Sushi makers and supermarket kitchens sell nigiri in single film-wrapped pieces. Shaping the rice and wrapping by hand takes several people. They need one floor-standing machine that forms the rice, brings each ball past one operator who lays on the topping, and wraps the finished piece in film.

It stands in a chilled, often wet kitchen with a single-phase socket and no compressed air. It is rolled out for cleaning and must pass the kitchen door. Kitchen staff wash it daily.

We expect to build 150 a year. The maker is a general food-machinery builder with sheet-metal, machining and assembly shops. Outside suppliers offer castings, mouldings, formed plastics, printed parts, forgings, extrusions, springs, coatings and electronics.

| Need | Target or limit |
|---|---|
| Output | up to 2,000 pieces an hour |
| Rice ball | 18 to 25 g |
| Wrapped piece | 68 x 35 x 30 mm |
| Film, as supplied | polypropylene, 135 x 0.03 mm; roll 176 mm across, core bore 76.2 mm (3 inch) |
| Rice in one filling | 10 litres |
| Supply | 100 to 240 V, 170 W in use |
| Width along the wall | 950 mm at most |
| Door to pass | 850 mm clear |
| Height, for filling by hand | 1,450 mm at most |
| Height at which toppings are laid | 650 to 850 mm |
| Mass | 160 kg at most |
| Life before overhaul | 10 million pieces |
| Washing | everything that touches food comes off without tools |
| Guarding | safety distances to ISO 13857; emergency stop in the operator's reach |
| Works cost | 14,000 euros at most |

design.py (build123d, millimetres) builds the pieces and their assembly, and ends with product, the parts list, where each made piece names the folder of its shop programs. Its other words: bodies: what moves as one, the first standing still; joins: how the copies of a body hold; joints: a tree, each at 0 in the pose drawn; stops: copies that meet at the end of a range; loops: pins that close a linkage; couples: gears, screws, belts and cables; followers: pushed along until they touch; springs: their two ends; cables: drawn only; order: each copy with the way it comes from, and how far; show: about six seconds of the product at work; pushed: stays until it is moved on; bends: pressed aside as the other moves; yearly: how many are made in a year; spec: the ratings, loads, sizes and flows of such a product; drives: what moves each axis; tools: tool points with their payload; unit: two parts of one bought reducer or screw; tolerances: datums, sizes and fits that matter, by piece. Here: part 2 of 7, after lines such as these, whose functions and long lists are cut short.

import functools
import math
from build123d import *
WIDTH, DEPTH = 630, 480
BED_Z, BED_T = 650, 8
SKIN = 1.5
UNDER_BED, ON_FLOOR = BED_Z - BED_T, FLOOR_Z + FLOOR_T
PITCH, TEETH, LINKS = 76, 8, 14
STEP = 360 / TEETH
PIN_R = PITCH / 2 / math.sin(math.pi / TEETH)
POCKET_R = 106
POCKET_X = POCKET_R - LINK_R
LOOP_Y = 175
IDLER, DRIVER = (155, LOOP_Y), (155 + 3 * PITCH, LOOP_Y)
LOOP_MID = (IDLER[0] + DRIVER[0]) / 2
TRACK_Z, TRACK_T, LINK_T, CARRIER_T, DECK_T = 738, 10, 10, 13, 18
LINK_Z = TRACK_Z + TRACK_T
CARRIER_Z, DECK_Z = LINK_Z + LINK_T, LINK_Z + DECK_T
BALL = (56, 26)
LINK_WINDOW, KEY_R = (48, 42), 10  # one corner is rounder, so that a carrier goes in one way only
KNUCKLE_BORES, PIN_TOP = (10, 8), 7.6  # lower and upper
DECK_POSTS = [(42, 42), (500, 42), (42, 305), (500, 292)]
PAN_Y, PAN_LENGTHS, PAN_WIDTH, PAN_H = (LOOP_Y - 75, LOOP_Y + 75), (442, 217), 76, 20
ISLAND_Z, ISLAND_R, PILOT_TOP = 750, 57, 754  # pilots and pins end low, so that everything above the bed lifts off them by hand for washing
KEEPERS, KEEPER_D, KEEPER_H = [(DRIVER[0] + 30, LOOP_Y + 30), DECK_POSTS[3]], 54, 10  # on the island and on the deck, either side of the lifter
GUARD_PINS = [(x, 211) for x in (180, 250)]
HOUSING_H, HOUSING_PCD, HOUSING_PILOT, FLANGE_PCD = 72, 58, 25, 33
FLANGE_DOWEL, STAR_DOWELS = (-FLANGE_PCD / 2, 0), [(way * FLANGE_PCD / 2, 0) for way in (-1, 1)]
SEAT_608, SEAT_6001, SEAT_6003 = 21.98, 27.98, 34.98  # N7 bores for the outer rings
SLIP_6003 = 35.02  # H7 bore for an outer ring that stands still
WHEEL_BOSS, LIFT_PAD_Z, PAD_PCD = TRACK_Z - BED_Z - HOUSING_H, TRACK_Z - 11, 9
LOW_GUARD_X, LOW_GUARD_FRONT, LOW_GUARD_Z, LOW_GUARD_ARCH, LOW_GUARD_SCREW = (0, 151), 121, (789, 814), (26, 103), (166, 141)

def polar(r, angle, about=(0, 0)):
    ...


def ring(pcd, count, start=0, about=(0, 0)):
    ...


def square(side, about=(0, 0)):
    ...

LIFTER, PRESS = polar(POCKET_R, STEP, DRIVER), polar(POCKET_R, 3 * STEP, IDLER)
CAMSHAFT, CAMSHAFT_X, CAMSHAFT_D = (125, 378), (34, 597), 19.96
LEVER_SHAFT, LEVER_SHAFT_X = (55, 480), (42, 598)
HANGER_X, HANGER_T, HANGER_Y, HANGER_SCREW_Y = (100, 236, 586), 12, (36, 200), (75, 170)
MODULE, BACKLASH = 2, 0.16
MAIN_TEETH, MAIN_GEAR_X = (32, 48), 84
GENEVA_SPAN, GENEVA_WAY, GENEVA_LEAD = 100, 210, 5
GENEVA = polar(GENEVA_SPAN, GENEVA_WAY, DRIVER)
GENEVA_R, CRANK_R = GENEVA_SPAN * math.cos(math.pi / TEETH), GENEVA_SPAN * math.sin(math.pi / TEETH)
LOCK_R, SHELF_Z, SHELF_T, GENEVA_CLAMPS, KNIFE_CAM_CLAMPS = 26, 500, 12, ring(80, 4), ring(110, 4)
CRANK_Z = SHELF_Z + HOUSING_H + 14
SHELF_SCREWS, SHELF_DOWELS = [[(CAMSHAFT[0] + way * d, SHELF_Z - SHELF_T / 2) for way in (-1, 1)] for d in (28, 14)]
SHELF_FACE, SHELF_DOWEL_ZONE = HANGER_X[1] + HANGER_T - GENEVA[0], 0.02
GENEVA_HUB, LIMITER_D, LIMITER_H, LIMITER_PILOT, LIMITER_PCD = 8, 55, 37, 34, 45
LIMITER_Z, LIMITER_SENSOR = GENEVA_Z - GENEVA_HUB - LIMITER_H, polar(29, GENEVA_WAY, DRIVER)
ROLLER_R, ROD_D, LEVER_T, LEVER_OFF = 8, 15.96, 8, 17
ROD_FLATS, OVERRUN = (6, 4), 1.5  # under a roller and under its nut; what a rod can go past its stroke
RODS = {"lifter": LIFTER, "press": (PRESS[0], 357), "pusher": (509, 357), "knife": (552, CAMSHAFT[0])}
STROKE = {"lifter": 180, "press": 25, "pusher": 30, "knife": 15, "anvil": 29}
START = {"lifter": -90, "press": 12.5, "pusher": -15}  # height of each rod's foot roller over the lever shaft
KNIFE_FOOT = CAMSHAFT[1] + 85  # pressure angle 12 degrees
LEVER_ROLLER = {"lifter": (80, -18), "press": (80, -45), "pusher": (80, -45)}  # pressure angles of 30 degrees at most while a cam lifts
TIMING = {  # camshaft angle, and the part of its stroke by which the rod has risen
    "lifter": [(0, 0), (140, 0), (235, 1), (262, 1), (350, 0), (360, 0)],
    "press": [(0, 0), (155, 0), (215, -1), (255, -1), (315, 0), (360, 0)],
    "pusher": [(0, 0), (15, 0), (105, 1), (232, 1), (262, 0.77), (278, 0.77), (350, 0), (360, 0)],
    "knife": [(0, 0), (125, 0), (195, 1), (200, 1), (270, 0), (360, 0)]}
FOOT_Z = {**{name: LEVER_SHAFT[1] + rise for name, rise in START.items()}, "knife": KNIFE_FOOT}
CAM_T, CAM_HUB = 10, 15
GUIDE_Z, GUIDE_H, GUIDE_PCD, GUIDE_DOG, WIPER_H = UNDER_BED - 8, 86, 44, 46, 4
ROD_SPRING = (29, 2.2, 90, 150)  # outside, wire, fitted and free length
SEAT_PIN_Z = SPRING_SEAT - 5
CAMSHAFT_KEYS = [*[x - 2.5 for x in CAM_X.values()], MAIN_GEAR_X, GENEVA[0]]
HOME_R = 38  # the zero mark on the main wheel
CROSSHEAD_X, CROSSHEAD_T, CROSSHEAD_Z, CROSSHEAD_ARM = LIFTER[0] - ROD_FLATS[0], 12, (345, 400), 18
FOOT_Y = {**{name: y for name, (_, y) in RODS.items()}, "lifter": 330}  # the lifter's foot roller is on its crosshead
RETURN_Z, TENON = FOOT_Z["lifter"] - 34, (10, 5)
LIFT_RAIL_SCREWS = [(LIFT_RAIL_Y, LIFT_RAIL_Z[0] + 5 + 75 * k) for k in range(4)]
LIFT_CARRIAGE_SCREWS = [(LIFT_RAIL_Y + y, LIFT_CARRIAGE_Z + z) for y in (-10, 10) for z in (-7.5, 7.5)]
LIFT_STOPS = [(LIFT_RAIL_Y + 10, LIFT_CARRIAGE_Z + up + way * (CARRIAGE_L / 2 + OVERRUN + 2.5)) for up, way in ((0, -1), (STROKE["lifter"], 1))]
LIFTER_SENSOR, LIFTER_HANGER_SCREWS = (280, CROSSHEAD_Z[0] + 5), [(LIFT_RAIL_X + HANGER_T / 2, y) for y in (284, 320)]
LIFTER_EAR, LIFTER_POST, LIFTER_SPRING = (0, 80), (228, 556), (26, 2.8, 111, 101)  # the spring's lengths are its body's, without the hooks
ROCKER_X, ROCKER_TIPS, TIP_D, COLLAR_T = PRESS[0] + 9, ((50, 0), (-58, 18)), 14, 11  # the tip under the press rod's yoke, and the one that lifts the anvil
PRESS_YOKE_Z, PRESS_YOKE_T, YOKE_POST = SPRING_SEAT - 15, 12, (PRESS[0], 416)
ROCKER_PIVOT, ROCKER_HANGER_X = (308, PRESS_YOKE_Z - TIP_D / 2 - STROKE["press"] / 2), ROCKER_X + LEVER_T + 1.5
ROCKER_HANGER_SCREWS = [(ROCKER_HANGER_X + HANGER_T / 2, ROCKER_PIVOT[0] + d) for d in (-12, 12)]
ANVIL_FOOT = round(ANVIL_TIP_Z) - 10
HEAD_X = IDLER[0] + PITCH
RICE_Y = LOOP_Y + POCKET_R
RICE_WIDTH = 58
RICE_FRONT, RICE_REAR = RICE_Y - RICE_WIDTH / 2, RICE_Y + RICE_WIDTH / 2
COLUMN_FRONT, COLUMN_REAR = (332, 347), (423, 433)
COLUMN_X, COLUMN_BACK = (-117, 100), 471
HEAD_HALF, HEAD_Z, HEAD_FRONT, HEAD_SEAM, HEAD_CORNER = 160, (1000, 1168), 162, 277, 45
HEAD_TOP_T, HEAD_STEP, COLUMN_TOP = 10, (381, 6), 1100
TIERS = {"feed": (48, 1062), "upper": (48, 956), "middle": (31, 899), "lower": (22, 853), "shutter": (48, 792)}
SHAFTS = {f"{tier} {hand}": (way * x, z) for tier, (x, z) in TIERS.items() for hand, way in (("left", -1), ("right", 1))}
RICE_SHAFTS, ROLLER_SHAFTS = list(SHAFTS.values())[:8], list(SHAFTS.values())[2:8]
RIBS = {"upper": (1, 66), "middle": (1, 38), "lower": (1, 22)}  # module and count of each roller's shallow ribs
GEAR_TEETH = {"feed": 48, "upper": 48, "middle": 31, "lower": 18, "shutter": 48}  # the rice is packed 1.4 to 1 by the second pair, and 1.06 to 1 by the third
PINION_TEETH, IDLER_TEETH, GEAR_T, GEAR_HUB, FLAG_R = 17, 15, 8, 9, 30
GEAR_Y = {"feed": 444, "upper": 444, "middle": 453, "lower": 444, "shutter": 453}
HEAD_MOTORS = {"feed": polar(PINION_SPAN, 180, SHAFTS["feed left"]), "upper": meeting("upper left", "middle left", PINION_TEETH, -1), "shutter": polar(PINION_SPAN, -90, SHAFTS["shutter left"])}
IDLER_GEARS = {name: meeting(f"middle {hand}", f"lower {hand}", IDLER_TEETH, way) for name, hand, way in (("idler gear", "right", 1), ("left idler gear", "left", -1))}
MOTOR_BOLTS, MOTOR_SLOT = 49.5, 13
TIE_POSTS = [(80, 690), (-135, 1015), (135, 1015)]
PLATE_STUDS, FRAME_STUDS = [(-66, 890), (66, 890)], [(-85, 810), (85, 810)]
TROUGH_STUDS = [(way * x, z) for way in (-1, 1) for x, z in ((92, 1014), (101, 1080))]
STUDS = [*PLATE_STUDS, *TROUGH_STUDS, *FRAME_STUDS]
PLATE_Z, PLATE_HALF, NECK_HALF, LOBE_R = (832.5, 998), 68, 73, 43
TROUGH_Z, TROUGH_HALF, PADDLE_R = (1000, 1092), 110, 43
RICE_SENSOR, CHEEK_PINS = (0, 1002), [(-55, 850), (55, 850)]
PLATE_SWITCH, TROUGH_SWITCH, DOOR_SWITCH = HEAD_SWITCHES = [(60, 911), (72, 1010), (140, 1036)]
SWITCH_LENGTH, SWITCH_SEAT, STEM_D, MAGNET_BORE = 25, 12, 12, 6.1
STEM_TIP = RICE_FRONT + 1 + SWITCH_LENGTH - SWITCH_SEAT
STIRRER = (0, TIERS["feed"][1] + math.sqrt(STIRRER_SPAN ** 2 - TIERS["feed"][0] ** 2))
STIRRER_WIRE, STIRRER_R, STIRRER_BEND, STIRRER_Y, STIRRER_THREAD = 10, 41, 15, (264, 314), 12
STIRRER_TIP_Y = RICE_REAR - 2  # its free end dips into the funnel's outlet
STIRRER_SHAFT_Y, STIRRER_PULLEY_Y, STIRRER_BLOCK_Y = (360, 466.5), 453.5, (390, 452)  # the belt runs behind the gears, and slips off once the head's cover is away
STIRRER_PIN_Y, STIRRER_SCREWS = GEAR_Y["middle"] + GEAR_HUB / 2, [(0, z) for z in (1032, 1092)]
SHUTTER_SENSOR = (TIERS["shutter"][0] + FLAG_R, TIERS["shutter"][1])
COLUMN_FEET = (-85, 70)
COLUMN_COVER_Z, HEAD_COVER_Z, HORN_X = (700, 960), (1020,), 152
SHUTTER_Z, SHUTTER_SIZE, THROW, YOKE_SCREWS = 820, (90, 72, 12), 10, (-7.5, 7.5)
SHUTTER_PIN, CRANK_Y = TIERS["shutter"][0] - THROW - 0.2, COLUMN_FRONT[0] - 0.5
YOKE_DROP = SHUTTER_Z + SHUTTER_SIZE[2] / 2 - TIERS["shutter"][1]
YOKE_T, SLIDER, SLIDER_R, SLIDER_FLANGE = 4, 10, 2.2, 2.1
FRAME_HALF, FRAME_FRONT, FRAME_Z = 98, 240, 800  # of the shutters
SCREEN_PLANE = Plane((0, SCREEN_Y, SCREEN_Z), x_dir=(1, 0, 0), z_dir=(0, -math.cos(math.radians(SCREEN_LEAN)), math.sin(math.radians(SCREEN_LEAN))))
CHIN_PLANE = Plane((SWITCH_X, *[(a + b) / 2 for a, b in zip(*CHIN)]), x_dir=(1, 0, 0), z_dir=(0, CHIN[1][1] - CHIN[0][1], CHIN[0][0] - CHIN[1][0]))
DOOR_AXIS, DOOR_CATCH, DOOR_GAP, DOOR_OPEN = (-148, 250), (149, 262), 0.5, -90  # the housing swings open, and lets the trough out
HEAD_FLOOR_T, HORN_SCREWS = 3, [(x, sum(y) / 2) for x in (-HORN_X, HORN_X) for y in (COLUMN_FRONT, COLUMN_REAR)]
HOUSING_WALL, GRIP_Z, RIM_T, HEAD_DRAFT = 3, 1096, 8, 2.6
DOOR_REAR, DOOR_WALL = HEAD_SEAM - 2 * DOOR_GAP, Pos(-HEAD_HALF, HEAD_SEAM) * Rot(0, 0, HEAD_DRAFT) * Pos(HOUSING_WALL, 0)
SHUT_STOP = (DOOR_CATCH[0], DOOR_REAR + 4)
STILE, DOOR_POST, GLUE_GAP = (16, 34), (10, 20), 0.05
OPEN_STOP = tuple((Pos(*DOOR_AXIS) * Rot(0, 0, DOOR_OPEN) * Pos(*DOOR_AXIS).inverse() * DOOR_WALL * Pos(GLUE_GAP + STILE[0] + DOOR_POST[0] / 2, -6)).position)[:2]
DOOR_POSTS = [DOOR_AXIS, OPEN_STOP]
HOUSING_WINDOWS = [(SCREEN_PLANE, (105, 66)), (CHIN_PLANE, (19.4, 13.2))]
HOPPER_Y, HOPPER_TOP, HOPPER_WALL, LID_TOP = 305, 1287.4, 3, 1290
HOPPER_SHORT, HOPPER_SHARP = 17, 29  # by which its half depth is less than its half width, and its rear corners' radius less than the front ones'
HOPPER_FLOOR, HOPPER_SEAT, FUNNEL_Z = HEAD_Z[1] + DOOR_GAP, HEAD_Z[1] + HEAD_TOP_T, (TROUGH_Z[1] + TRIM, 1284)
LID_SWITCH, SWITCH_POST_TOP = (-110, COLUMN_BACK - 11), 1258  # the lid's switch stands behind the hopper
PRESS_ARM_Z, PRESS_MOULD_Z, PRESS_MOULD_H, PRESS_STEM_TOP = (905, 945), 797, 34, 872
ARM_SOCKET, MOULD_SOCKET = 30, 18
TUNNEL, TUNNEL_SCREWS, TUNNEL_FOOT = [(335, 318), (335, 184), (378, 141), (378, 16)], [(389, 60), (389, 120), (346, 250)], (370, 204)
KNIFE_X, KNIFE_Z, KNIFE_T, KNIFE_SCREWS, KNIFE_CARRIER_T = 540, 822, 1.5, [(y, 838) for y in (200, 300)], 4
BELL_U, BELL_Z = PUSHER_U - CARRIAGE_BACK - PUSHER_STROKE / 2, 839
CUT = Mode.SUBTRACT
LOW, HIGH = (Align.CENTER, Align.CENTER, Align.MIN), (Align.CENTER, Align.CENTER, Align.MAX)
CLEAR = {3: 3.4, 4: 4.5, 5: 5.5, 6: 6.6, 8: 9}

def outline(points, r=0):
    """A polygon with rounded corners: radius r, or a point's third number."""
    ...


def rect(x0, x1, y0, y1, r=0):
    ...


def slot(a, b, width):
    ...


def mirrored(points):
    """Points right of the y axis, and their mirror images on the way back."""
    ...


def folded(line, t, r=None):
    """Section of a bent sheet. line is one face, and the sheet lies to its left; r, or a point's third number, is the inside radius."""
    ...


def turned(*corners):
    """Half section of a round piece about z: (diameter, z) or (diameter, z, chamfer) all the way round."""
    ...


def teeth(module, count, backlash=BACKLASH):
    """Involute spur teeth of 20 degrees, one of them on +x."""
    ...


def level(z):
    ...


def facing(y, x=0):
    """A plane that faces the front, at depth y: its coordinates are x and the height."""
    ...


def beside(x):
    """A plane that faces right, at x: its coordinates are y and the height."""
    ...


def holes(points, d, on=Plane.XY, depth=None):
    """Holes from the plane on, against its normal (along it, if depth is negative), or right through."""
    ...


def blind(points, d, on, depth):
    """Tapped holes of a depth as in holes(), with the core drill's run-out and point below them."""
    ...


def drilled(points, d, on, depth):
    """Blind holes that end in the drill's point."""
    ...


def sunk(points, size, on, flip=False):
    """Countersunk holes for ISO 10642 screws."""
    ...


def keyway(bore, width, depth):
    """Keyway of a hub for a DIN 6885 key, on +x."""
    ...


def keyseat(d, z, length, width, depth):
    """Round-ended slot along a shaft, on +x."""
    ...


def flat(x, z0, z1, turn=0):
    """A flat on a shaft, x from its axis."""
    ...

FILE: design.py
def make_lifter_hanger():
    """Carries the crosshead's rail, so that the lifter's rod takes no side load; its lug holds the lever's spring."""
    (y, z), low = LIFTER_POST, CROSSHEAD_Z[0] - 7
    with BuildPart() as part:
        extrude(outline([(274, UNDER_BED, 0), (274, z + 34, 12), (y - 10, z + 8, 9), (y - 10, z - 8, 9), (270, z - 34, 12), (270, low), (320, low), (320, z, 20), (329, UNDER_BED - 40, 20), (329, UNDER_BED, 0)], 6), amount=HANGER_T)
        holes(LIFT_RAIL_SCREWS, 3)
        holes(LIFT_STOPS, 5)
        holes([LIFTER_POST], 6)
        holes([LIFTER_SENSOR], 8)
        blind([(y, HANGER_T / 2) for _, y in LIFTER_HANGER_SCREWS], 6, facing(UNDER_BED), -14)
    return part.part


def make_rocker_hanger():
    y, z = ROCKER_PIVOT
    with BuildPart() as part:
        extrude(outline([(y - 20, UNDER_BED, 0), (y - 12, z - 12), (y + 12, z - 12), (y + 20, UNDER_BED, 0)], 8), amount=HANGER_T)
        holes([ROCKER_PIVOT], 6)
        blind([(y, HANGER_T / 2) for _, y in ROCKER_HANGER_SCREWS], 6, facing(UNDER_BED), -14)
    return part.part


def make_camshaft():
    start, end = CAMSHAFT_X
    with BuildPart() as part:
        revolve(turned((0, 0), (CAMSHAFT_D, 0, 1), (CAMSHAFT_D, end - start, 1), (0, end - start)))
        for x in CAMSHAFT_KEYS:
            keyseat(20, x - start, 22, 6, 3.5)
    return part.part


def make_lever_shaft():
    start, end = LEVER_SHAFT_X
    with BuildPart() as part:
        revolve(turned((0, 0), (ROD_D, 0, 1), (ROD_D, end - start, 1), (0, end - start)))
    return part.part


def rise(name, angle):
    """How far a rod has risen at a camshaft angle: harmonic moves between the points of its timing."""
    (a, low), (b, high) = next(pair for pair in zip(TIMING[name], TIMING[name][1:]) if angle <= pair[1][0])
    return STROKE[name] * (low + (high - low) * (1 - math.cos(math.pi * (angle - a) / (b - a))) / 2)


def lever_turn(name, risen=0):
    return math.degrees(math.atan2(START[name] + risen, FOOT_Y[name] - LEVER_SHAFT[0]))


def roller_centre(name, angle):
    """Where a cam's roller stands, from the camshaft's axis."""
    if name == "knife":
        return Vector(0, KNIFE_FOOT - CAMSHAFT[1] + rise(name, angle))
    return Vector(*LEVER_SHAFT) - Vector(*CAMSHAFT) + Vector(*LEVER_ROLLER[name]).rotate(Axis.Z, lever_turn(name, rise(name, angle)))


def cam(name):
    """Seen from the right, the camshaft turns clockwise."""
    path = lambda angle: roller_centre(name, -angle % 360).rotate(Axis.Z, -angle)
    track = [path(a) - (path(a + 0.01) - path(a - 0.01)).normalized().rotate(Axis.Z, 90) * ROLLER_R for a in range(0, 360, 3)]
    with BuildPart() as part:
        with BuildSketch():
            with BuildLine():
                for k in range(0, len(track), 2):
                    ThreePointArc(track[k], track[k + 1], track[(k + 2) % len(track)])
            make_face()
        extrude(amount=CAM_T)
        Cylinder(21, CAM_HUB, align=HIGH)
        holes([(0, 0)], 20)
        keyway(20, 6, 2.8)
        holes([(0, -CAM_HUB / 2)], 6, beside(21), 10)
    return part.part


def make_lifter_cam():
    return cam("lifter")


def make_press_cam():
    return cam("press")


def make_pusher_cam():
    return cam("pusher")


def make_knife_cam():
    with BuildPart() as part:
        add(cam("knife"))
        holes(KNIFE_CAM_CLAMPS, CLEAR[6])  # hold it on the mill
    return part.part


def main_gear(count, bore, key, key_depth):
    with BuildPart() as part:
        extrude(teeth(MODULE, count), amount=14)
        Cylinder(bore / 2 + 11, 10, align=HIGH)
        holes([(0, 0)], bore)
        keyway(bore, key, key_depth)
        holes([(0, -5)], 6, beside(bore / 2 + 11), 13)
    return part.part


def make_main_pinion():
    return main_gear(MAIN_TEETH[0], 15, 5, 2.3)


def make_main_wheel():
    with BuildPart() as part:
        add(main_gear(MAIN_TEETH[1], 20, 6, 2.8))
        holes([(0, HOME_R)], 8)
    return part.part


def make_lifter_lever():
    """Its arm lies between the crosshead's two rollers, and so drives the lifter both ways; the spring on its ear keeps it on the cam."""
    (x, y), (_, ear), pad, end = LEVER_ROLLER["lifter"], LIFTER_EAR, -ROLLER_R, FOOT_Y["lifter"] - LEVER_SHAFT[0] + 32
    with BuildPart() as part:
        extrude(outline([(-10, ear + 10, 9), (-20, -21, 19), (x - 25, -21, 20), (x, y - 13, 20), (end - 70, pad - 16, 60), (end, pad - 16, 3), (end, pad, 3), (end - 70, pad, 60), (19, 18, 15), (10, ear + 10, 9)]), amount=LEVER_T)
        holes([(0, 0)], 24)
        holes([(x, y), LIFTER_EAR], 6)
    return part.part


def make_long_lever():
    """The rod's foot roller rides on the pad, so the lever lifts the rod but cannot force it down."""
    (x, y), pad, (pad_from, pad_to) = LEVER_ROLLER["press"], -ROLLER_R, (270, 316)
    with BuildPart() as part:
        extrude(outline([(-20, 21, 19), (-20, -21, 19), (x - 25, -21, 10), (x - 13, y - 11, 8), (x + 13, y - 11, 8), (x + 22, -30, 6), (pad_to, pad - 16, 6), (pad_to, pad, 3), (pad_from, pad, 60), (70, 14, 60)]), amount=LEVER_T)
        holes([(0, 0)], 24)
        holes([(x, y)], 6)
    return part.part


def make_lifter_spring():
    """Close-wound with initial tension; a full loop at each end hangs on a shoulder screw."""
    return coil(*LIFTER_SPRING[:3])


def make_crosshead():
    """The tenon of the lifter's rod stands in the slot of its arm."""
    (low, top), (_, y), rear = CROSSHEAD_Z, LIFTER, FOOT_Y["lifter"] + 10
    with BuildPart() as part:
        extrude(outline([(y - 11, top), (y - 11, top - CROSSHEAD_ARM), (274, top - CROSSHEAD_ARM, 6), (274, low), (rear, low), (rear, top)], 2), amount=CROSSHEAD_T)
        extrude(rect(y - TENON[0] / 2 - 0.05, y + TENON[0] / 2 + 0.05, top - TENON[1] - 3.5, top + 10, 3.2), amount=CROSSHEAD_T, mode=CUT)
        holes([(FOOT_Y["lifter"], z) for z in (FOOT_Z["lifter"], RETURN_Z)], 6)
        holes(LIFT_CARRIAGE_SCREWS, CLEAR[3])
        holes(LIFT_CARRIAGE_SCREWS, 6.5, depth=-3.5)
        holes([(y, CROSSHEAD_T / 2)], 7, facing(top))
    return part.part


def make_rocker():
    """As the press comes down, it lifts the anvil. Its round tips lie between level faces, and so do not push the rods aside."""
    (rear, _), (front, high) = ROCKER_TIPS
    with BuildPart() as part:
        with BuildSketch():
            add(outline([(rear, 3, 0), (rear - 18, 3), (8, 13), (-30, high + 1.5), (front, high + 3, 0), (front, high - 3, 0), (-36, high - 5), (-8, -13), (rear - 18, -3), (rear, -3, 0)], 10))
            with Locations(*ROCKER_TIPS):
                Circle(TIP_D / 2)
        extrude(amount=LEVER_T)
        holes([(0, 0)], 10)
    return part.part


def make_press_yoke():
    """Pinned to the press rod. Its fork slides on a post, and keeps the mould over the pocket."""
    reach = YOKE_POST[1] - RODS["press"][1]
    with BuildPart() as part:
        extrude(rect(-20, 20, -14, reach + 7, 4), amount=PRESS_YOKE_T)
        extrude(slot((0, reach - 1), (0, reach + 20), 16.1), amount=PRESS_YOKE_T, mode=CUT)
        holes([(0, 0)], 16)
        holes([(0, PRESS_YOKE_T / 2)], 5, beside(0))
    return part.part


def make_yoke_post():
    return pillar(16, UNDER_BED - PRESS_YOKE_Z + STROKE["press"] + 4, 6)


def make_lever_hub():
    with BuildPart() as part:
        revolve(turned((16, -8, 0.5), (30, -8, 0.5), (30, 0), (24.02, 0), (24.02, 16, 0.8), (16, 16, 0.5)))  # knurled where the lever sits
    return part.part


def roller_seat(z, turn=0):
    """Two flats and a hole, for a cam follower's stud and its nut."""
    for x, way in zip(ROD_FLATS, (180, 0)):
        flat(x, z - 10, z + 10, way + turn)
    holes([(0, z)], 6, beside(0).rotated((0, 0, turn)))


def rod(name, low, top):
    """A push rod, from the height low. The dog screw in its guide runs in the slot, and keeps it from turning."""
    travel = STROKE[name] * (1 if name == "press" else -1)
    with BuildPart() as part:
        revolve(turned((0, -9), (ROD_D, -9, 0.8), (ROD_D, top - low, 0.8), (0, top - low)))
        keyseat(ROD_D, GUIDE_Z + GUIDE_DOG - low + travel / 2, abs(travel) + 4 + 2 * OVERRUN, 4, 2.2)
        if name in RODS:
            roller_seat(0)
    return part.part


def make_lifter_rod():
    """Plain over its whole stroke, for the wiper."""
    high, (width, length) = LIFT_PAD_Z - CROSSHEAD_Z[1], TENON
    with BuildPart() as part:
        revolve(turned((0, -length), (ROD_D, -length, 0.8), (ROD_D, high, 0.8), (0, high)))
        for turn in (90, 270):
            flat(width / 2, -length, 0, turn)
        blind([(0, 0)], 6, level(-length), -14)
        blind(ring(PAD_PCD, 2, STEP), 3, level(high), 7)
    return part.part


def make_anvil_rod():
    with BuildPart() as part:
        add(rod("anvil", ANVIL_FOOT, LIFT_PAD_Z))
        blind(ring(PAD_PCD, 2, 3 * STEP), 3, level(LIFT_PAD_Z - ANVIL_FOOT), 7)
    return part.part


def make_press_rod():
    with BuildPart() as part:
        add(rod("press", FOOT_Z["press"], PRESS_ARM_Z[0] + ARM_SOCKET))
        holes([(0, z - FOOT_Z["press"]) for z in (PRESS_ARM_Z[0] + ARM_SOCKET / 2, PRESS_YOKE_Z + PRESS_YOKE_T / 2)], 5, beside(0))
    return part.part


def make_knife_rod():
    with BuildPart() as part:
        add(rod("knife", KNIFE_FOOT, KNIFE_Z))
        holes([(0, SEAT_PIN_Z - KNIFE_FOOT)], 4, beside(0))
        blind([(0, 0)], 8, level(KNIFE_Z - FOOT_Z["knife"]), 16)
    return part.part

def make_pusher_rod():
    head = BELL_Z - STROKE["pusher"] / 2 - FOOT_Z["pusher"]
    with BuildPart() as part:
        add(rod("pusher", FOOT_Z["pusher"], FOOT_Z["pusher"] + head + 9))
        roller_seat(head, STEP)
    return part.part


def make_rod_guide():
    """Its flange is bedded in food-grade silicone under the bed; a wiper sits over its upper bush."""
    top = GUIDE_H + 1 + WIPER_H
    with BuildPart() as part:
        revolve(turned((18, 0, 0.5), (56, 0, 0.5), (56, 8, 0.5), (30, 8), (30, top, 1), (24, top), (24, GUIDE_H), (18, GUIDE_H)))
        holes(ring(GUIDE_PCD, 3, 180), CLEAR[5])
        holes([(0, GUIDE_DOG)], 6, beside(15), 8)
    return part.part


def coil(outer, wire, length):
    with BuildPart() as part:
        Cylinder(outer / 2, length, align=LOW)
        holes([(0, 0)], outer - 2 * wire)
    return part.part


def make_rod_spring():
    return coil(*ROD_SPRING[:3])


def make_bearing_housing():
    """Its pilot centres it. The two 6003 bearings and their spacer slide in on their shaft, and retaining compound holds the outer rings."""
    pilot = HOUSING_PILOT - 0.03
    with BuildPart() as part:
        revolve(turned((20, -5), (pilot, -5, 0.6), (pilot, 0), (70, 0, 0.5), (70, 8, 0.5), (46, 8), (46, HOUSING_H, 1), (SLIP_6003, HOUSING_H, 0.6), (SLIP_6003, 4), (30, 4), (30, 3), (20, 3)))
        holes(ring(HOUSING_PCD, 3), CLEAR[5])
    return part.part


def make_bearing_spacer():
    with BuildPart() as part:
        revolve(turned((30, 0), (34.9, 0, 0.4), (34.9, HOUSING_H - 24, 0.4), (30, HOUSING_H - 24)))
    return part.part


def upright_shaft(boss, length, keyed=0, pilot=PILOT_TOP - TRACK_Z, pins=STAR_DOWELS):
    """From its flange's face down. The boss stands on the upper bearing; a keyed end is 14 across."""
    end = [(17.01, keyed - length, 0.5), (13.98, keyed - length), (13.98, -length, 0.8)] if keyed else [(17.01, -length, 0.8)]
    with BuildPart() as part:
        revolve(turned((0, pilot), (15.97, pilot, 0.8), (15.97, 0), (44, 0, 0.5), (44, -6, 0.5), (21, -6), (21, -boss), (17.01, -boss), *end, (0, -length)))
        holes(pins, 5)
        if keyed:
            keyseat(14, 9 - length, 14, 5, 3)
    return part.part


def make_idler_shaft():
    return upright_shaft(WHEEL_BOSS, TRACK_Z - BED_Z - 2)


def make_drive_shaft():
    length = TRACK_Z - LIMITER_Z - 0.3
    with BuildPart() as part:
        add(upright_shaft(WHEEL_BOSS, length, GENEVA_HUB + LIMITER_H - 0.3))
        blind([(0, 0)], 5, level(-length), -10)
    return part.part


def make_crank_shaft():
    return upright_shaft(CRANK_Z - SHELF_Z - HOUSING_H, CRANK_Z - CAMSHAFT[1] - 20, 30, 8, [*ring(FLANGE_PCD, 3), FLANGE_DOWEL])


def make_geneva_shelf():
    face, (x, y) = SHELF_FACE, [a - b for a, b in zip(LIMITER_SENSOR, GENEVA)]
    with BuildPart() as part:
        extrude(outline([(face, -40, 0), (40, -40, 20), (x + 14, y + 12, 10), (face, y + 12, 0)]), amount=SHELF_T)
        holes([(0, 0)], HOUSING_PILOT)
        holes(ring(HOUSING_PCD, 3), 5)
        holes([(x, y)], 8)
        blind([(y - CAMSHAFT[0], SHELF_T / 2) for y, _ in SHELF_SCREWS], 6, beside(face), -16)
        drilled([(y - CAMSHAFT[0], SHELF_T / 2) for y, _ in SHELF_DOWELS], 5, beside(face), -9)
    return part.part


def make_geneva_crank():
    with BuildPart() as part:
        Cylinder(46, 10, align=LOW)
        with BuildSketch(level(10)):
            Circle(LOCK_R)
            with Locations((GENEVA_SPAN, 0)):
                Circle(GENEVA_R + 1.5, mode=CUT)
        extrude(amount=11)
        holes([(0, 0)], 16)
        holes([FLANGE_DOWEL], 5)
        holes(ring(FLANGE_PCD, 3), CLEAR[5])
        holes(ring(FLANGE_PCD, 3), 10, level(21), 16)
        holes([(CRANK_R, 0)], 6)
    return part.part


def make_geneva_wheel():
    first = (GENEVA_WAY - STEP / 2) - STEP / 2  # the first slot, from the key
    with BuildPart() as part:
        with BuildSketch():
            Circle(GENEVA_R)
            for a in (first + k * STEP for k in range(TEETH)):
                add(slot(polar(GENEVA_SPAN - CRANK_R - 1, a), polar(GENEVA_SPAN + 10, a), 2 * ROLLER_R + 0.6), mode=CUT)
                with Locations(polar(GENEVA_SPAN, a + STEP / 2)):
                    Circle(LOCK_R + 0.15, mode=CUT)
        extrude(amount=10)
        Cylinder(LIMITER_D / 2, GENEVA_HUB, align=HIGH)
        holes([(0, 0)], LIMITER_PILOT)
        sunk(ring(LIMITER_PCD, 4), 4, level(10))
        holes(GENEVA_CLAMPS, CLEAR[6])  # hold it on the mill
    return part.part


# Carrier loop

def make_star_wheel():
    """Drops onto its shaft's pilot and two dowels; the island keeps it there."""
    flare = STEP / 2 + 12  # the flanks let a pin swing out about its neighbour
    low, high = [polar(7.1, way * (90 + flare)) for way in (-1, 1)]
    with BuildPart() as part:
        with BuildSketch():
            Circle(PIN_R + 2.5)
            with PolarLocations(PIN_R, TEETH):
                Circle(7.1, mode=CUT)
                add(outline([(0, 0), low, polar(20, -flare, low), polar(20, flare, high), high]), mode=CUT)
            with PolarLocations(POCKET_R - 2, TEETH, STEP / 2):
                Circle(24, mode=CUT)
        extrude(amount=TRACK_T)
        holes([(0, 0)], 16)
        holes(STAR_DOWELS, 5)
    return part.part


def window(play=0):
    """In a link, and as the spigot of its carrier."""
    x, y = [(side - play) / 2 for side in LINK_WINDOW]
    return outline([(POCKET_X - x, -y), (POCKET_X + x, -y), (POCKET_X + x, y, KEY_R), (POCKET_X - x, y)], 4)


def make_chain_link():
    """x points out of the loop, y the way it runs. The leading knuckle is the upper one. The noses stay 26 apart, so that a finger between them is not crushed."""
    lap, (lower, upper) = LINK_T / 2 - 0.1, KNUCKLE_BORES
    half = [(-26, -18), (-16, -27), (16, -27), (24, -25), (45, -25)]
    with BuildPart() as part:
        extrude(outline([*half, *[(x, -y) for x, y in reversed(half)]], 4), amount=LINK_T)
        for turn, z in ((0, LINK_T - lap), (180, 0)):
            with BuildSketch(level(z).rotated((0, 0, turn))):
                add(slot((0, 20), (0, PITCH / 2), 18))
                add(outline(mirrored([(11.8, 20), (11.8, 27), (9, 27, 2.5), (9, 32)])))
            extrude(amount=lap)
        extrude(window(), amount=LINK_T, mode=CUT)
        holes([(0, -PITCH / 2)], lower)
        with Locations((0, PITCH / 2, LINK_T)):
            CounterSinkHole(upper / 2, 5.65, counter_sink_angle=90)
    return part.part


def make_chain_pin():
    """A countersunk screw draws its knurled end into the upper knuckle, up to the shoulder."""
    journal, knurl = KNUCKLE_BORES[0] - 0.07, KNUCKLE_BORES[1] + 0.08
    with BuildPart() as part:
        revolve(turned((0, -9), (14, -9, 1), (14, 0, 0.3), (journal, 0), (journal, LINK_T / 2 + 0.1, 0.2), (knurl, LINK_T / 2 + 0.1), (knurl, PIN_TOP, 0.3), (6.6, PIN_TOP), (0, PIN_TOP - 3.3)))
        blind([(0, 0)], 5, level(PIN_TOP), 9)
    return part.part


def cross(length, span, width, wing, r):
    """The shape of the lifter's pad, and of the slot that it rises through."""
    quarter = [(length / 2, width / 2), (wing / 2, width / 2), (wing / 2, span / 2)]
    return outline(mirrored([*[(x, -y) for x, y in reversed(quarter)], *quarter]), r)


def make_carrier():
    seat = Plane((POCKET_X, 0, 0))
    with BuildPart() as part:
        extrude(outline([(-32, -23, 6), (0, -37, 8), (54, -28, 12), (54, 28, 12), (0, 37, 8), (-32, 23, 6)]), amount=CARRIER_T)
        extrude(window(0.3), amount=4, dir=(0, 0, -1))
        with BuildSketch(seat.offset(CARRIER_T)):
            RectangleRounded(BALL[0] + 2, BALL[1] + 2, 10)
        extrude(amount=-7, mode=CUT)
        extrude(seat * cross(64, 46, 14, 15, 3.5), amount=CARRIER_T, both=True, mode=CUT)
        for way in (-1, 1):
            extrude(seat * slot((way * 29, -9), (way * 29, 9), 10), amount=CARRIER_T, both=True, mode=CUT)
    return part.part


def oval(r, spread=0):
    with BuildSketch() as sketch:
        with Locations((LOOP_MID, LOOP_Y)):
            if spread:
                RectangleRounded(3 * PITCH + 2 * r, 2 * (r + spread), r)
            else:
                SlotCenterToCenter(3 * PITCH, 2 * r)
    return sketch.sketch


def post_holes(depth):
    """One round hole, a slot in line with it and two wide holes: the plate is located, and free to grow with the heat."""
    first, (x, y), *others = DECK_POSTS
    holes([first], 10.2, depth=-depth)
    extrude(slot((x - 3, y), (x + 3, y), 10.2), amount=depth, mode=CUT)
    holes(others, 16, depth=-depth)


def make_track_plate():
    with BuildPart() as part:
        extrude(rect(22, 533, 10, 330, 12), amount=TRACK_T)
        extrude(oval(PIN_R + 9.7), amount=TRACK_T, mode=CUT)
        holes([LIFTER, PRESS], 52)
        post_holes(TRACK_T)
    return part.part


def make_deck():
    with BuildPart() as part:
        with BuildSketch():
            add(rect(0, 536, 0, 320, 10))
            add(oval(149, 6), mode=CUT)
            add(rect(72, 466, 280, 340), mode=CUT)
        extrude(amount=DECK_T)
        post_holes(PILOT_TOP - LINK_Z + 1)
        holes(KEEPERS[1:], 8)
    return part.part


def make_island():
    """Lies on two posts, and on the pilots of both shafts, which locate it; one thumb screw ties it to the tunnel guard."""
    (x, y), depth = IDLER, PILOT_TOP - ISLAND_Z + 0.2
    with BuildPart() as part:
        extrude(oval(ISLAND_R), amount=DECK_Z - ISLAND_Z)
        holes([DRIVER], 16.5, depth=-depth)
        extrude(slot((x - 2, y), (x + 2, y), 16.5), amount=depth, mode=CUT)
        holes(GUARD_PINS, 5.2)
        holes([LOW_GUARD_SCREW, TUNNEL_FOOT, KEEPERS[0]], 4)
    return part.part


def make_keeper():
    """Its brim lies 0.5 over the carriers."""
    brim = CARRIER_Z + CARRIER_T + 0.5 - DECK_Z
    with BuildPart() as part:
        revolve(turned((CLEAR[4], 0), (20, 0, 0.5), (20, brim), (KEEPER_D, brim, 1.5), (KEEPER_D, KEEPER_H, 0.5), (CLEAR[4], KEEPER_H)))
    return part.part


def make_deck_post():
    high, top = TRACK_Z - BED_Z, PILOT_TOP - BED_Z
    with BuildPart() as part:
        revolve(turned((0, 0), (24, 0, 0.5), (24, high, 0.5), (10, high), (10, top, 1), (0, top)))
        blind([(0, 0)], 6, Plane.XY, -14)
        blind([(0, 0)], 4, level(top), 10)  # for a keeper's thumb screw
    return part.part


def pillar(d, high, thread):
    with BuildPart() as part:
        revolve(turned((0, 0), (d, 0, 0.5), (d, high, 0.5), (0, high)))
        blind([(0, 0)], thread, Plane.XY, -18)
        blind([(0, 0)], thread, level(high), 18)
    return part.part


def make_island_post():
    high = ISLAND_Z - BED_Z
    with BuildPart() as part:
        revolve(turned((0, 0), (20, 0, 0.5), (20, high, 0.5), (0, high)))
        blind([(0, 0)], 6, Plane.XY, -14)
    return part.part


def make_track_post():
    return pillar(20, TRACK_Z - BED_Z, 6)


def pan(length):
    with BuildPart() as part:
        for plane, half, run in ((Plane.XZ, length / 2, PAN_WIDTH / 2), (Plane.YZ, PAN_WIDTH / 2, length / 2)):
            extrude(plane * folded([(-half, PAN_H), (-half, 0), (half, 0), (half, PAN_H)], 1), amount=run - 2.5, both=True)
    return part.part


def make_crumb_pan():
    """Lies under the front run. Deck, island, chain, star wheels and track plate lift off without a tool, and then the pans."""
    return pan(PAN_LENGTHS[0])


def make_rear_pan():
    """Lies under half of the rear run; its notch goes round the guide of the anvil or the lifter."""
    length = PAN_LENGTHS[1]
    with BuildPart() as part:
        add(pan(length))
        extrude(slot((LIFTER[0] - LOOP_MID - length / 2 - 0.5, 0), (length, 0), 32), amount=PAN_H, mode=CUT)
    return part.part


def pad(length):
    with BuildPart() as part:
        extrude(cross(length, 34, 11, 12, 3.5), amount=8)
        sunk(ring(PAD_PCD, 2), 3, level(8))
    return part.part


def make_lift_pad():
    return pad(40)


def make_anvil():
    """Closes the slot in the pocket's floor while the ball is pressed."""
    return pad(45)


# Forming head

def column_plate(t):
    (left, right), wing = COLUMN_X, HEAD_HALF - SKIN
    horn = [(wing, HEAD_Z[0], 0), (wing, HEAD_Z[1], 0), (wing - 13, HEAD_Z[1], 0), (wing - 13, COLUMN_TOP)]
    with BuildPart() as part:
        extrude(outline([(right, BED_Z, 0), (right, HEAD_Z[0]), *mirrored(horn), (left, HEAD_Z[0]), (left, BED_Z, 0)], 6.5), amount=t)
        blind([(x, t / 2) for x in COLUMN_FEET], 6, facing(BED_Z), 14)
        blind([(x, t / 2) for x in (-HORN_X, HORN_X)], 4, facing(HEAD_Z[1]), -12)
        blind([(x, t / 2) for x in (-HORN_X, HORN_X)], 4, facing(HEAD_Z[0]), 10)
        for x, heights in ((left, COLUMN_COVER_Z), (right, COLUMN_COVER_Z), (-wing, HEAD_COVER_Z), (wing, HEAD_COVER_Z)):
            blind([(z, t / 2) for z in heights], 4, beside(x), math.copysign(8, x))
    return part.part


def make_column_front():
    t = COLUMN_FRONT[1] - COLUMN_FRONT[0]
    with BuildPart() as part:
        add(column_plate(t))
        holes(SHAFTS.values(), 22)  # lip seals
        holes(SHAFTS.values(), SEAT_6001, depth=-8)
        holes(STUDS, 6)
        holes([RICE_SENSOR], 8)
        holes(HEAD_SWITCHES, STEM_D + 0.2)
        sunk(TIE_POSTS, 6, level(t))
    return part.part


def make_column_rear():
    """A gearmotor slides out to the left through its slot."""
    t = COLUMN_REAR[1] - COLUMN_REAR[0]
    with BuildPart() as part:
        add(column_plate(t))
        holes([*SHAFTS.values(), *HEAD_MOTORS.values()], 22)
        holes(SHAFTS.values(), SEAT_6001, level(t), 8)
        holes([p for at in HEAD_MOTORS.values() for p in square(MOTOR_BOLTS, at)], CLEAR[4])
        for x, z in HEAD_MOTORS.values():
            extrude(rect(-WIDTH, x, z - MOTOR_SLOT / 2, z + MOTOR_SLOT / 2), amount=t, mode=CUT)
        holes(IDLER_GEARS.values(), 6)
        holes(STIRRER_SCREWS, 8.2)  # the block slides 1 each way, to tighten the belt
        holes([SHUTTER_SENSOR], 8)
        holes(TIE_POSTS, CLEAR[6])
    return part.part


def make_tie_post():
    return pillar(16, COLUMN_REAR[0] - COLUMN_FRONT[1], 6)


def head_shaft(shoulder, tip, *gear_planes):
    """From the rear bearing's front face forward; shoulder and tip are depths in the machine."""
    gap, at = COLUMN_REAR[0] - COLUMN_FRONT[1], lambda y: COLUMN_REAR[0] - y
    tail = at(max(GEAR_Y.values()) + GEAR_HUB)
    with BuildPart() as part:
        revolve(turned((0, tail), (11.97, tail, 0.6), (11.97, -9), (12.01, -8), (12.01, 0), (16, 0, 0.3), (16, gap, 0.3), (12.01, gap), (12.01, gap + 8), (11.97, gap + 9), (11.97, at(shoulder), 0.6), (7.96, at(shoulder)), (7.96, at(tip), 0.6), (0, at(tip))))
        holes([(0, at(y + GEAR_HUB / 2)) for y in gear_planes], 4, beside(0))
    return part.part


def make_roller_shaft():
    with BuildPart() as part:
        add(head_shaft(RICE_FRONT + 2, RICE_FRONT - 12, GEAR_Y["upper"], GEAR_Y["middle"]))
        flat(5, COLUMN_REAR[0] - RICE_REAR, COLUMN_REAR[0] - RICE_FRONT)
    return part.part


def make_shutter_shaft():
    with BuildPart() as part:
        add(head_shaft(CRANK_Y, CRANK_Y - 8, GEAR_Y["shutter"]))
        flat(3, COLUMN_REAR[0] - CRANK_Y + 1, COLUMN_REAR[0] - CRANK_Y + 9, 90)
    return part.part


def head_gear(count, width=GEAR_T, bore=12, cross=24):
    """The hole in its hub goes right across for a spring pin, or halfway for a set screw."""
    with BuildPart() as part:
        extrude(teeth(MODULE, count), amount=width)
        Cylinder(12, GEAR_HUB, align=HIGH)
        holes([(0, 0)], bore)
        holes([(0, -GEAR_HUB / 2)], 4, beside(12), cross)
    return part.part


def make_large_gear():
    with BuildPart() as part:
        add(head_gear(GEAR_TEETH["upper"]))
        holes([(FLAG_R, 0)], 5)  # a steel screw here tells the sensor that the shutters are open
    return part.part


def make_middle_gear():
    return head_gear(GEAR_TEETH["middle"])


def make_small_gear():
    return head_gear(GEAR_TEETH["lower"])


def make_head_pinion():
    return head_gear(PINION_TEETH, 2 * GEAR_T + 1, 10, 12)


def make_idler_gear():
    with BuildPart() as part:
        extrude(teeth(MODULE, IDLER_TEETH), amount=2 * GEAR_T + 1)
        Cylinder(8, 2.7, align=HIGH)
        holes([(0, 0)], 8.1)
    return part.part


def flatted_bore():
    """Slides onto a roller shaft without tools."""
    with BuildSketch() as bore:
        Circle(6.04)
        add(rect(5.04, 7, -7, 7), mode=CUT)
    return bore.sketch


def rice_roller(tier):
    with BuildPart() as part:
        extrude(teeth(*RIBS[tier], 0), amount=RICE_WIDTH - 1)
        extrude(flatted_bore(), amount=RICE_WIDTH, mode=CUT)
    return part.part


def make_upper_roller():
    return rice_roller("upper")


def make_middle_roller():
    return rice_roller("middle")


def make_lower_roller():
    return rice_roller("lower")


def make_feed_paddle():
    blade = [(PADDLE_R, -4, 3), (PADDLE_R, 4, 3), (8, 8, 9)]
    with BuildPart() as part:
        extrude(outline([(*polar(y, a + 90, polar(x, a)), r) for a in range(0, 360, 90) for x, y, r in blade]), amount=RICE_WIDTH - 1)
        extrude(flatted_bore(), amount=RICE_WIDTH, mode=CUT)
    return part.part


def roller_plate_outline():
    x, z = TIERS["upper"]
    with BuildSketch() as sketch:
        add(rect(-PLATE_HALF, PLATE_HALF, PLATE_Z[0], z, 5))
        add(rect(-NECK_HALF, NECK_HALF, z - 10, PLATE_Z[1], 1))
        with Locations((-x, z - 2), (x, z - 2)):
            Circle(LOBE_R)
        with Locations(*PLATE_STUDS):
            Circle(10)
        fillet(sketch.vertices().filter_by_position(Axis.Y, PLATE_Z[0] + 20, z).filter_by(lambda v: abs(abs(v.X) - PLATE_HALF) < 1e-3), 3.5)
        fillet(sketch.vertices().filter_by_position(Axis.Y, z, PLATE_Z[1] - 3).filter_by(lambda v: abs(abs(v.X) - NECK_HALF) < 1e-3), 6)
    return sketch.sketch


def make_front_roller_plate():
    x, z = TIERS["upper"]
    with BuildPart() as part:
        extrude(roller_plate_outline(), amount=13)
        with BuildSketch(level(13)):
            add(rect(4 - PLATE_HALF, PLATE_HALF - 4, PLATE_Z[0] - 6, z))
            add(rect(4 - NECK_HALF, NECK_HALF - 4, z, PLATE_Z[1] + 6))
            with Locations((-x, z - 2), (x, z - 2)):
                Circle(LOBE_R - 4)
            with Locations(*PLATE_STUDS):
                Circle(17)
        extrude(amount=-3, mode=CUT)
        holes(ROLLER_SHAFTS, 10)
        drilled([PLATE_SWITCH], 6, Plane.XY, -4)  # for its magnet
        holes(PLATE_STUDS, CLEAR[6])
    return part.part


def make_rear_roller_plate():
    with BuildPart() as part:
        extrude(outline(mirrored([(92, PLATE_Z[0]), (92, TROUGH_Z[0] - 12), (TROUGH_HALF, TROUGH_Z[0]), (TROUGH_HALF, TROUGH_Z[1])]), 6), amount=8)
        holes([*RICE_SHAFTS, PLATE_SWITCH, TROUGH_SWITCH], 12.6)
        holes([*PLATE_STUDS, *TROUGH_STUDS], 8.4)
        holes([RICE_SENSOR], 8.4, depth=-7)  # the sensor looks through the wall of 1 that is left
        holes(CHEEK_PINS, 5)
    return part.part


def make_roller_cheek():
    """Closes the rollers' outer side, and its wedges strip the rice from their ribs and lead it to the next pair."""
    low, top, lobe = PLATE_Z[0], TROUGH_Z[0] - 0.3, TIERS["upper"][0] + LOBE_R
    channel = [(32, top), (32, 975), (19, 950), (19, 905), (14, 895), (14, low)]
    with BuildPart() as part:
        with BuildSketch():
            add(outline([*channel, (PLATE_HALF, low, 5), (PLATE_HALF, 868, 20), (75, 882, 10), (75, 921, 9), (lobe, 935, 25), (lobe, top, LOBE_R)]))
            for tier, (module, count) in RIBS.items():
                with Locations(TIERS[tier]):
                    Circle(module * (count / 2 + 1) + 0.6, mode=CUT)
        extrude(amount=RICE_WIDTH)
        holes(PLATE_STUDS[1:], 8.4)
        holes([PLATE_SWITCH], 12.6)
        for z, depth in ((0, -8), (RICE_WIDTH, 8)):
            drilled(CHEEK_PINS[1:], 5.2, level(z), depth)
    return part.part


def make_stirrer():
    """A hoop of rod that turns just over the paddles, and breaks the arch of rice in the funnel. Running tightens its thread; it is unscrewed by hand for washing."""
    (near, far), r = STIRRER_Y, STIRRER_R
    with BuildPart() as part:
        with BuildLine() as line:
            FilletPolyline((0, STIRRER_SHAFT_Y[0] + STIRRER_THREAD), (0, far), (r, far), (r, near), (-r, near), (-r, STIRRER_TIP_Y), radius=STIRRER_BEND)
        with BuildSketch(facing(STIRRER_SHAFT_Y[0] + STIRRER_THREAD)):
            Circle(STIRRER_WIRE / 2)
        sweep(path=line.line)
    return part.part


def make_stirrer_shaft():
    """From its tail. Its head and its pulley keep it between the bushes."""
    near, far = STIRRER_SHAFT_Y
    seat, head = far - STIRRER_PULLEY_Y, far - STIRRER_BLOCK_Y[0] + 1.1
    with BuildPart() as part:
        revolve(turned((0, 0), (11.97, 0, 0.6), (11.97, seat), (ROD_D, seat, 0.5), (ROD_D, head), (20, head), (20, far - near, 0.8), (0, far - near)))
        blind([(0, 0)], STIRRER_WIRE, level(far - near), STIRRER_THREAD + 1)
        holes([(0, far - STIRRER_PIN_Y)], 4, beside(0))
    return part.part


def make_stirrer_block():
    """Hangs on the rear plate's top edge, and carries the stirrer's shaft in two bushes."""
    (near, far), z, plate = STIRRER_BLOCK_Y, STIRRER[1], COLUMN_REAR[0]
    with BuildPart() as part:
        extrude(outline([(near, z + 15), (near, z - 15), (plate - 18, z - 40, 20), (plate - 18, STIRRER_SCREWS[0][1] - 10), (plate, STIRRER_SCREWS[0][1] - 10), (plate, z - 15, 6.5), (far, z - 15), (far, z + 15)]), amount=30)
        holes([(z, 15)], 18, beside(near))
        blind([(height, 15) for _, height in STIRRER_SCREWS], 6, beside(plate), 12)
    return part.part


def make_trough_plate():
    with BuildPart() as part:
        extrude(rect(-TROUGH_HALF, TROUGH_HALF, *TROUGH_Z, 6), amount=10)
        holes(RICE_SHAFTS[:2], 10)
        drilled([TROUGH_SWITCH], 6, Plane.XY, -4)  # for its magnet
        holes(TROUGH_STUDS, CLEAR[6])
    return part.part


def make_trough_half():
    x, z = TIERS["feed"]
    with BuildPart() as part:
        with BuildSketch():
            add(outline([(32, TROUGH_Z[0]), (TROUGH_HALF, TROUGH_Z[0]), (TROUGH_HALF, TROUGH_Z[1]), (x + PADDLE_R + 1, TROUGH_Z[1]), (x + PADDLE_R + 1, z, 0), (32, z, 0)], 3))
            with Locations((x, z)):
                Circle(PADDLE_R + 1, mode=CUT)
            add(rect(20, x, z - PADDLE_R - 1, z + 1), mode=CUT)
        extrude(amount=RICE_WIDTH)
        holes(TROUGH_STUDS[2:], 8.4)
        holes([TROUGH_SWITCH], 12.6)
    return part.part


def make_plate_stud():
    collar, shoulder = COLUMN_FRONT[0] - RICE_REAR - 8, COLUMN_FRONT[0] - RICE_FRONT - 0.2
    with BuildPart() as part:
        revolve(turned((0, -11), (6, -11, 0.7), (6, -2), (4.6, -2), (4.6, 0), (14, 0, 0.5), (14, collar, 0.5), (8, collar), (8, shoulder, 0.5), (6, shoulder), (6, shoulder + 21, 0.7), (0, shoulder + 21)))
    return part.part


def make_shutter():
    """Its thin edge divides the rice, and the hollow under it rounds the ball."""
    length, width, high = SHUTTER_SIZE
    with BuildPart() as part:
        with BuildSketch(facing(width / 2)):
            add(outline([(0, high), (0, high - 2), (10, high - 2, 8), (10, 0), (length, 0), (length, high)]))
        extrude(amount=width)
        for way in (-1, 1):
            blind([(SHUTTER_PIN + d, high / 2) for d in YOKE_SCREWS], 4, facing(way * width / 2), -way * 10)
    return part.part


def make_shutter_yoke():
    half, reach = SLIDER / 2 + 0.05, THROW + SLIDER / 2 + 0.3
    with BuildPart() as part:
        extrude(rect(-12.5, 12.5, -THROW - 8, YOKE_DROP + 5.5, 3), amount=YOKE_T)
        extrude(rect(-half, half, -reach, reach, SLIDER_R), amount=YOKE_T, mode=CUT)
        holes([(x, YOKE_DROP) for x in YOKE_SCREWS], CLEAR[4])
    return part.part


def make_slide_block():
    """Turns on the crank's pin and slides in the yoke, at 2 MPa under 50 N; its flange is kept between yoke and crank."""
    with BuildPart() as part:
        with BuildSketch():
            RectangleRounded(SLIDER + 4, SLIDER + 4, SLIDER_R)
        extrude(amount=-SLIDER_FLANGE)
        with BuildSketch():
            RectangleRounded(SLIDER, SLIDER, SLIDER_R)
        extrude(amount=YOKE_T)
        holes([(0, 0)], 5.1)
    return part.part


def make_shutter_crank():
    with BuildPart() as part:
        revolve(turned((8, 0), (31, 0, 0.4), (31, 8, 0.4), (8, 8)))
        holes([(THROW, 0)], 5)
        holes([(0, 4)], 4, facing(15.5), -13)
    return part.part


def make_shutter_frame():
    """An open channel. The roller plates keep the shutters in it, and it slides off its two studs with them."""
    top, half, rear = SHUTTER_Z + SHUTTER_SIZE[2], SHUTTER_SIZE[1] / 2 + 0.2, COLUMN_FRONT[0]
    with BuildPart() as part:
        extrude(level(FRAME_Z) * rect(-FRAME_HALF, FRAME_HALF, FRAME_FRONT, rear, 2), amount=top - FRAME_Z)
        extrude(level(SHUTTER_Z - 0.1) * rect(-WIDTH, WIDTH, RICE_Y - half, RICE_Y + half), amount=top, mode=CUT)
        extrude(rect(-22, 22, RICE_FRONT - 2, RICE_REAR + 2, 6.5), amount=top, mode=CUT)  # the ball drops through here
        for x, _ in (SHAFTS["shutter left"], SHAFTS["shutter right"]):
            extrude(rect(x - 26, x + 26, RICE_Y + half - 2.2, rear + 10, 4.5), amount=top, mode=CUT)
        holes(FRAME_STUDS, 14.5, facing(rear), -14.5)
        holes(FRAME_STUDS, 8.4, facing(rear))
    return part.part


def make_column_cover():
    left, right = HEAD_X + COLUMN_X[0] - SKIN, HEAD_X + COLUMN_X[1] + SKIN
    with BuildPart() as part:
        extrude(level(BED_Z) * folded([(right, COLUMN_FRONT[0]), (right, COLUMN_BACK), (left, COLUMN_BACK), (left, COLUMN_FRONT[0])], SKIN), amount=HEAD_Z[0] - BED_Z - 7)
        holes([(sum(y) / 2, z) for y in (COLUMN_FRONT, COLUMN_REAR) for z in COLUMN_COVER_Z], CLEAR[4], beside(HEAD_X))
    return part.part


def make_head_cover():
    with BuildPart() as part:
        extrude(level(HEAD_Z[0]) * folded([(HEAD_HALF, HEAD_SEAM), (HEAD_HALF, COLUMN_BACK), (-HEAD_HALF, COLUMN_BACK), (-HEAD_HALF, HEAD_SEAM)], SKIN, 4), amount=HEAD_Z[1] - HEAD_Z[0])
        holes([(sum(y) / 2, z) for y in (COLUMN_FRONT, COLUMN_REAR) for z in HEAD_COVER_Z], CLEAR[4], beside(0))
    return part.part

def make_head_floor():
    """Closes the head's overhang under the gears; its left arm carries the door's lower pivot and its stop."""
    (left, right), back, front = COLUMN_X, COLUMN_BACK - 7.5, OPEN_STOP[1] - 8
    with BuildPart() as part:
        extrude(outline([(-HEAD_HALF + 2, front), (left - 2, front), (left - 2, DOOR_AXIS[1]), (left - 7, HEAD_SEAM), (left - 7, back), (right + 7, back), (right + 7, RICE_REAR + 10), (HEAD_HALF, RICE_REAR + 10),
                         (HEAD_HALF, COLUMN_BACK, 5.5), (-HEAD_HALF, COLUMN_BACK, 5.5), (-HEAD_HALF, HEAD_SEAM, 0)], 2), amount=HEAD_FLOOR_T)
        sunk(HORN_SCREWS, 4, Plane.XY, flip=True)
        holes(DOOR_POSTS, CLEAR[5])
    return part.part


def make_door_post():
    d, high = DOOR_POST
    with BuildPart() as part:
        revolve(turned((0, 0), (d, 0, 0.3), (d, high, 1), (0, high)))
        blind([(0, 0)], 5, Plane.XY, -9)
    return part.part


def housing_plan(wall, past=0):
    """Seen from above: the sides draw in toward the front, so that the shell leaves its tool."""
    rear, front = DOOR_REAR + past, HEAD_FRONT + wall
    half = lambda y: HEAD_HALF - wall - (HEAD_SEAM - y) * math.tan(math.radians(HEAD_DRAFT))
    return outline(mirrored([(half(rear), rear), (half(front), front, HEAD_CORNER - wall)]))


def recess(place, floor, slopes, r, high, wall, flare=0, sag=0):
    """A pocket with sloping sides, or with wall the bulge behind it. floor and slopes: left, right, bottom, top; the left end is wider by flare, and the lower edge sags."""
    sections = []
    for z in (-wall, high):
        x0, x1, y0, y1 = [side + way * (z * math.tan(a) + wall / math.cos(a)) for side, a, way in zip(floor, map(math.radians, slopes), (-1, 1, -1, 1))]
        sections.append(place * (level(z) * outline([(x0, y0 - flare), *[((x0 + x1) / 2, y0 - sag, 300 + wall + z / 2)] * bool(sag), (x1, y0), (x1, y1), (x0, y1 + flare)], r + wall + z / 3)))
    return sections


def housing_body(wall, past=0):
    """The cream front of the head, or the room inside it: round corners, a chin, the screen's recess and two grips."""
    low, top = HEAD_Z[0] + DOOR_GAP, HEAD_Z[1] - DOOR_GAP
    with BuildPart() as body:
        extrude(level(low - 2 * past) * housing_plan(wall, past), amount=top - low + 4 * past, dir=(0, 0, 1))
        extrude(CHIN_PLANE.offset(-wall) * rect(-120, 300, -90, 90), amount=60, mode=CUT)
        loft(recess(SCREEN_PLANE.location, (-66, 66, -46, 45), (25, 25, 27, 0), 6, 26, wall, sag=11), mode=CUT)
        mouth, chin = body.faces().sort_by(Axis.Y)[0].inner_wires()[0], body.faces().filter_by(Axis((0, 0, 0), CHIN_PLANE.z_dir))[0]
        fillet(mouth.edges(), 4 - wall)
        fillet(chin.edges().filter_by(lambda e: e.center().Z > low + 0.1), 7 - wall)
        for way in (-1, 1):
            side = Pos(way * HEAD_HALF, HEAD_SEAM) * Rot(0, 0, -way * HEAD_DRAFT) * Plane((-way * 9, -HEAD_SEAM, GRIP_Z), x_dir=(0, 1, 0), z_dir=(way, 0, 0)).location
            loft(recess(side, (HEAD_FRONT - 8, HEAD_FRONT + 64, -42, 42), (0, 56, 47, 47), 8, 10, wall, 4), mode=CUT)
            fillet(body.edges(Select.NEW), 4 - wall)
    return body.part


def make_head_housing():
    with BuildPart() as part:
        add(housing_body(0))
        add(housing_body(HOUSING_WALL, 1), mode=CUT)
        for plane, size in HOUSING_WINDOWS:
            with BuildSketch(plane):
                RectangleRounded(*size, 2.1)
            extrude(amount=5, both=True, mode=CUT)
    return part.part


def make_housing_rim():
    """Solvent-welded into the housing's top; it takes the upper pin of the hinge, and the magnet that keeps the housing shut."""
    left = DOOR_AXIS[0] + 20
    with BuildPart() as part:
        with BuildSketch():
            add(housing_plan(HOUSING_WALL + GLUE_GAP))
            add(outline([(left, HEAD_FRONT + 16), (HEAD_HALF - 19, HEAD_FRONT + 16), (HEAD_HALF - 19, 400), (left - 12, 400, 0), (left - 12, DOOR_REAR, 0), (left, DOOR_AXIS[1], 10)], HEAD_CORNER - 12), mode=CUT)
        extrude(amount=RIM_T, dir=(0, 0, 1))
        holes([DOOR_AXIS], 5.2)
        holes([DOOR_CATCH], MAGNET_BORE)
    return part.part


def make_hinge_block():
    """A stile, solvent-welded to the housing's left wall over its whole height and to the rim. It turns on one post and stops against the other:
    30 N on the open door's edge are 440 N on that post, and 4 MPa of torsion in the stile."""
    thick, wide = STILE
    with BuildPart() as part:
        extrude(rect(GLUE_GAP, GLUE_GAP + thick, -wide - 2, -2), amount=HEAD_Z[1] - DOOR_GAP - RIM_T - HEAD_Z[0])
        drilled([tuple((DOOR_WALL.inverse() * Pos(*DOOR_AXIS)).position)[:2]], DOOR_POST[0] + 0.2, Plane.XY, -DOOR_POST[1] - 1)
    return part.part


def make_door_lug():
    """Solvent-welded to the housing's right wall, it carries the magnet for the door's switch."""
    x, z = DOOR_SWITCH
    with BuildPart() as part:
        with BuildSketch(level(z - 7)):
            add(rect(x - 7, HEAD_HALF, RICE_FRONT - 12, RICE_FRONT))
            add(housing_plan(HOUSING_WALL + GLUE_GAP), mode=Mode.INTERSECT)
        extrude(amount=14)
        drilled([DOOR_SWITCH], MAGNET_BORE, facing(RICE_FRONT), -3)
    return part.part


def rounded(left, right, front, rear, front_r, rear_r):
    return outline([(left, front, front_r), (right, front, front_r), (right, rear, rear_r), (left, rear, rear_r)])


def hopper_plan(half, r):
    return rounded(-half, half, HOPPER_Y - half + HOPPER_SHORT, HOPPER_Y + half - HOPPER_SHORT, r, r - HOPPER_SHARP)


def make_head_top():
    """Its rim steps up round the hopper's rear corners."""
    half, top, (step, rise) = HEAD_HALF + 3, level(HEAD_TOP_T), HEAD_STEP
    plan = outline([(-half, HEAD_FRONT - 3, HEAD_CORNER + 3), (half, HEAD_FRONT - 3, HEAD_CORNER + 3), (half, COLUMN_BACK + 3), (-half, COLUMN_BACK + 3)], 8)
    with BuildPart() as part:
        extrude(plan, amount=HEAD_TOP_T)
        with BuildSketch(top):
            add(plan)
            for area in (hopper_plan(158, 49), rect(-half - 1, half + 1, 0, step), rect(LID_SWITCH[0] - 14, 14 - LID_SWITCH[0], step, DEPTH)):
                add(area, mode=CUT)
        extrude(amount=rise)
        extrude(hopper_plan(142.5, 40), amount=HEAD_TOP_T, mode=CUT)
        holes([LID_SWITCH], STEM_D + 0.2)
        holes([DOOR_AXIS, SHUT_STOP], 5)
        holes([DOOR_CATCH], MAGNET_BORE)
        sunk(HORN_SCREWS, 4, top)
    return part.part


def switch_holder(plate, high, *outside):
    """Its foot takes a nut M12 behind a plate; its other end is tapped M8 x 1 for a guard switch."""
    foot, seat = -plate - 8, high - SWITCH_SEAT - 2
    with BuildPart() as part:
        revolve(turned((7, foot), (12, foot, 1.1), (12, -3.5), (9.6, -3.5), (9.6, 0), (16, 0, 0.5), *outside, (8, high), (8, seat), (7, seat)))
    return part.part


def make_switch_post():
    high = SWITCH_POST_TOP - HOPPER_SEAT
    return switch_holder(HEAD_TOP_T, high, (16, high, 1))


def make_switch_stem():
    """Holds its switch 1 behind the magnet of the roller plate, the trough plate or the door. What is washed slides off it."""
    high, collar = COLUMN_FRONT[0] - STEM_TIP, COLUMN_FRONT[0] - RICE_REAR - 8.5
    return switch_holder(COLUMN_FRONT[1] - COLUMN_FRONT[0], high, (16, collar, 0.5), (STEM_D, collar), (STEM_D, high, 0.8))
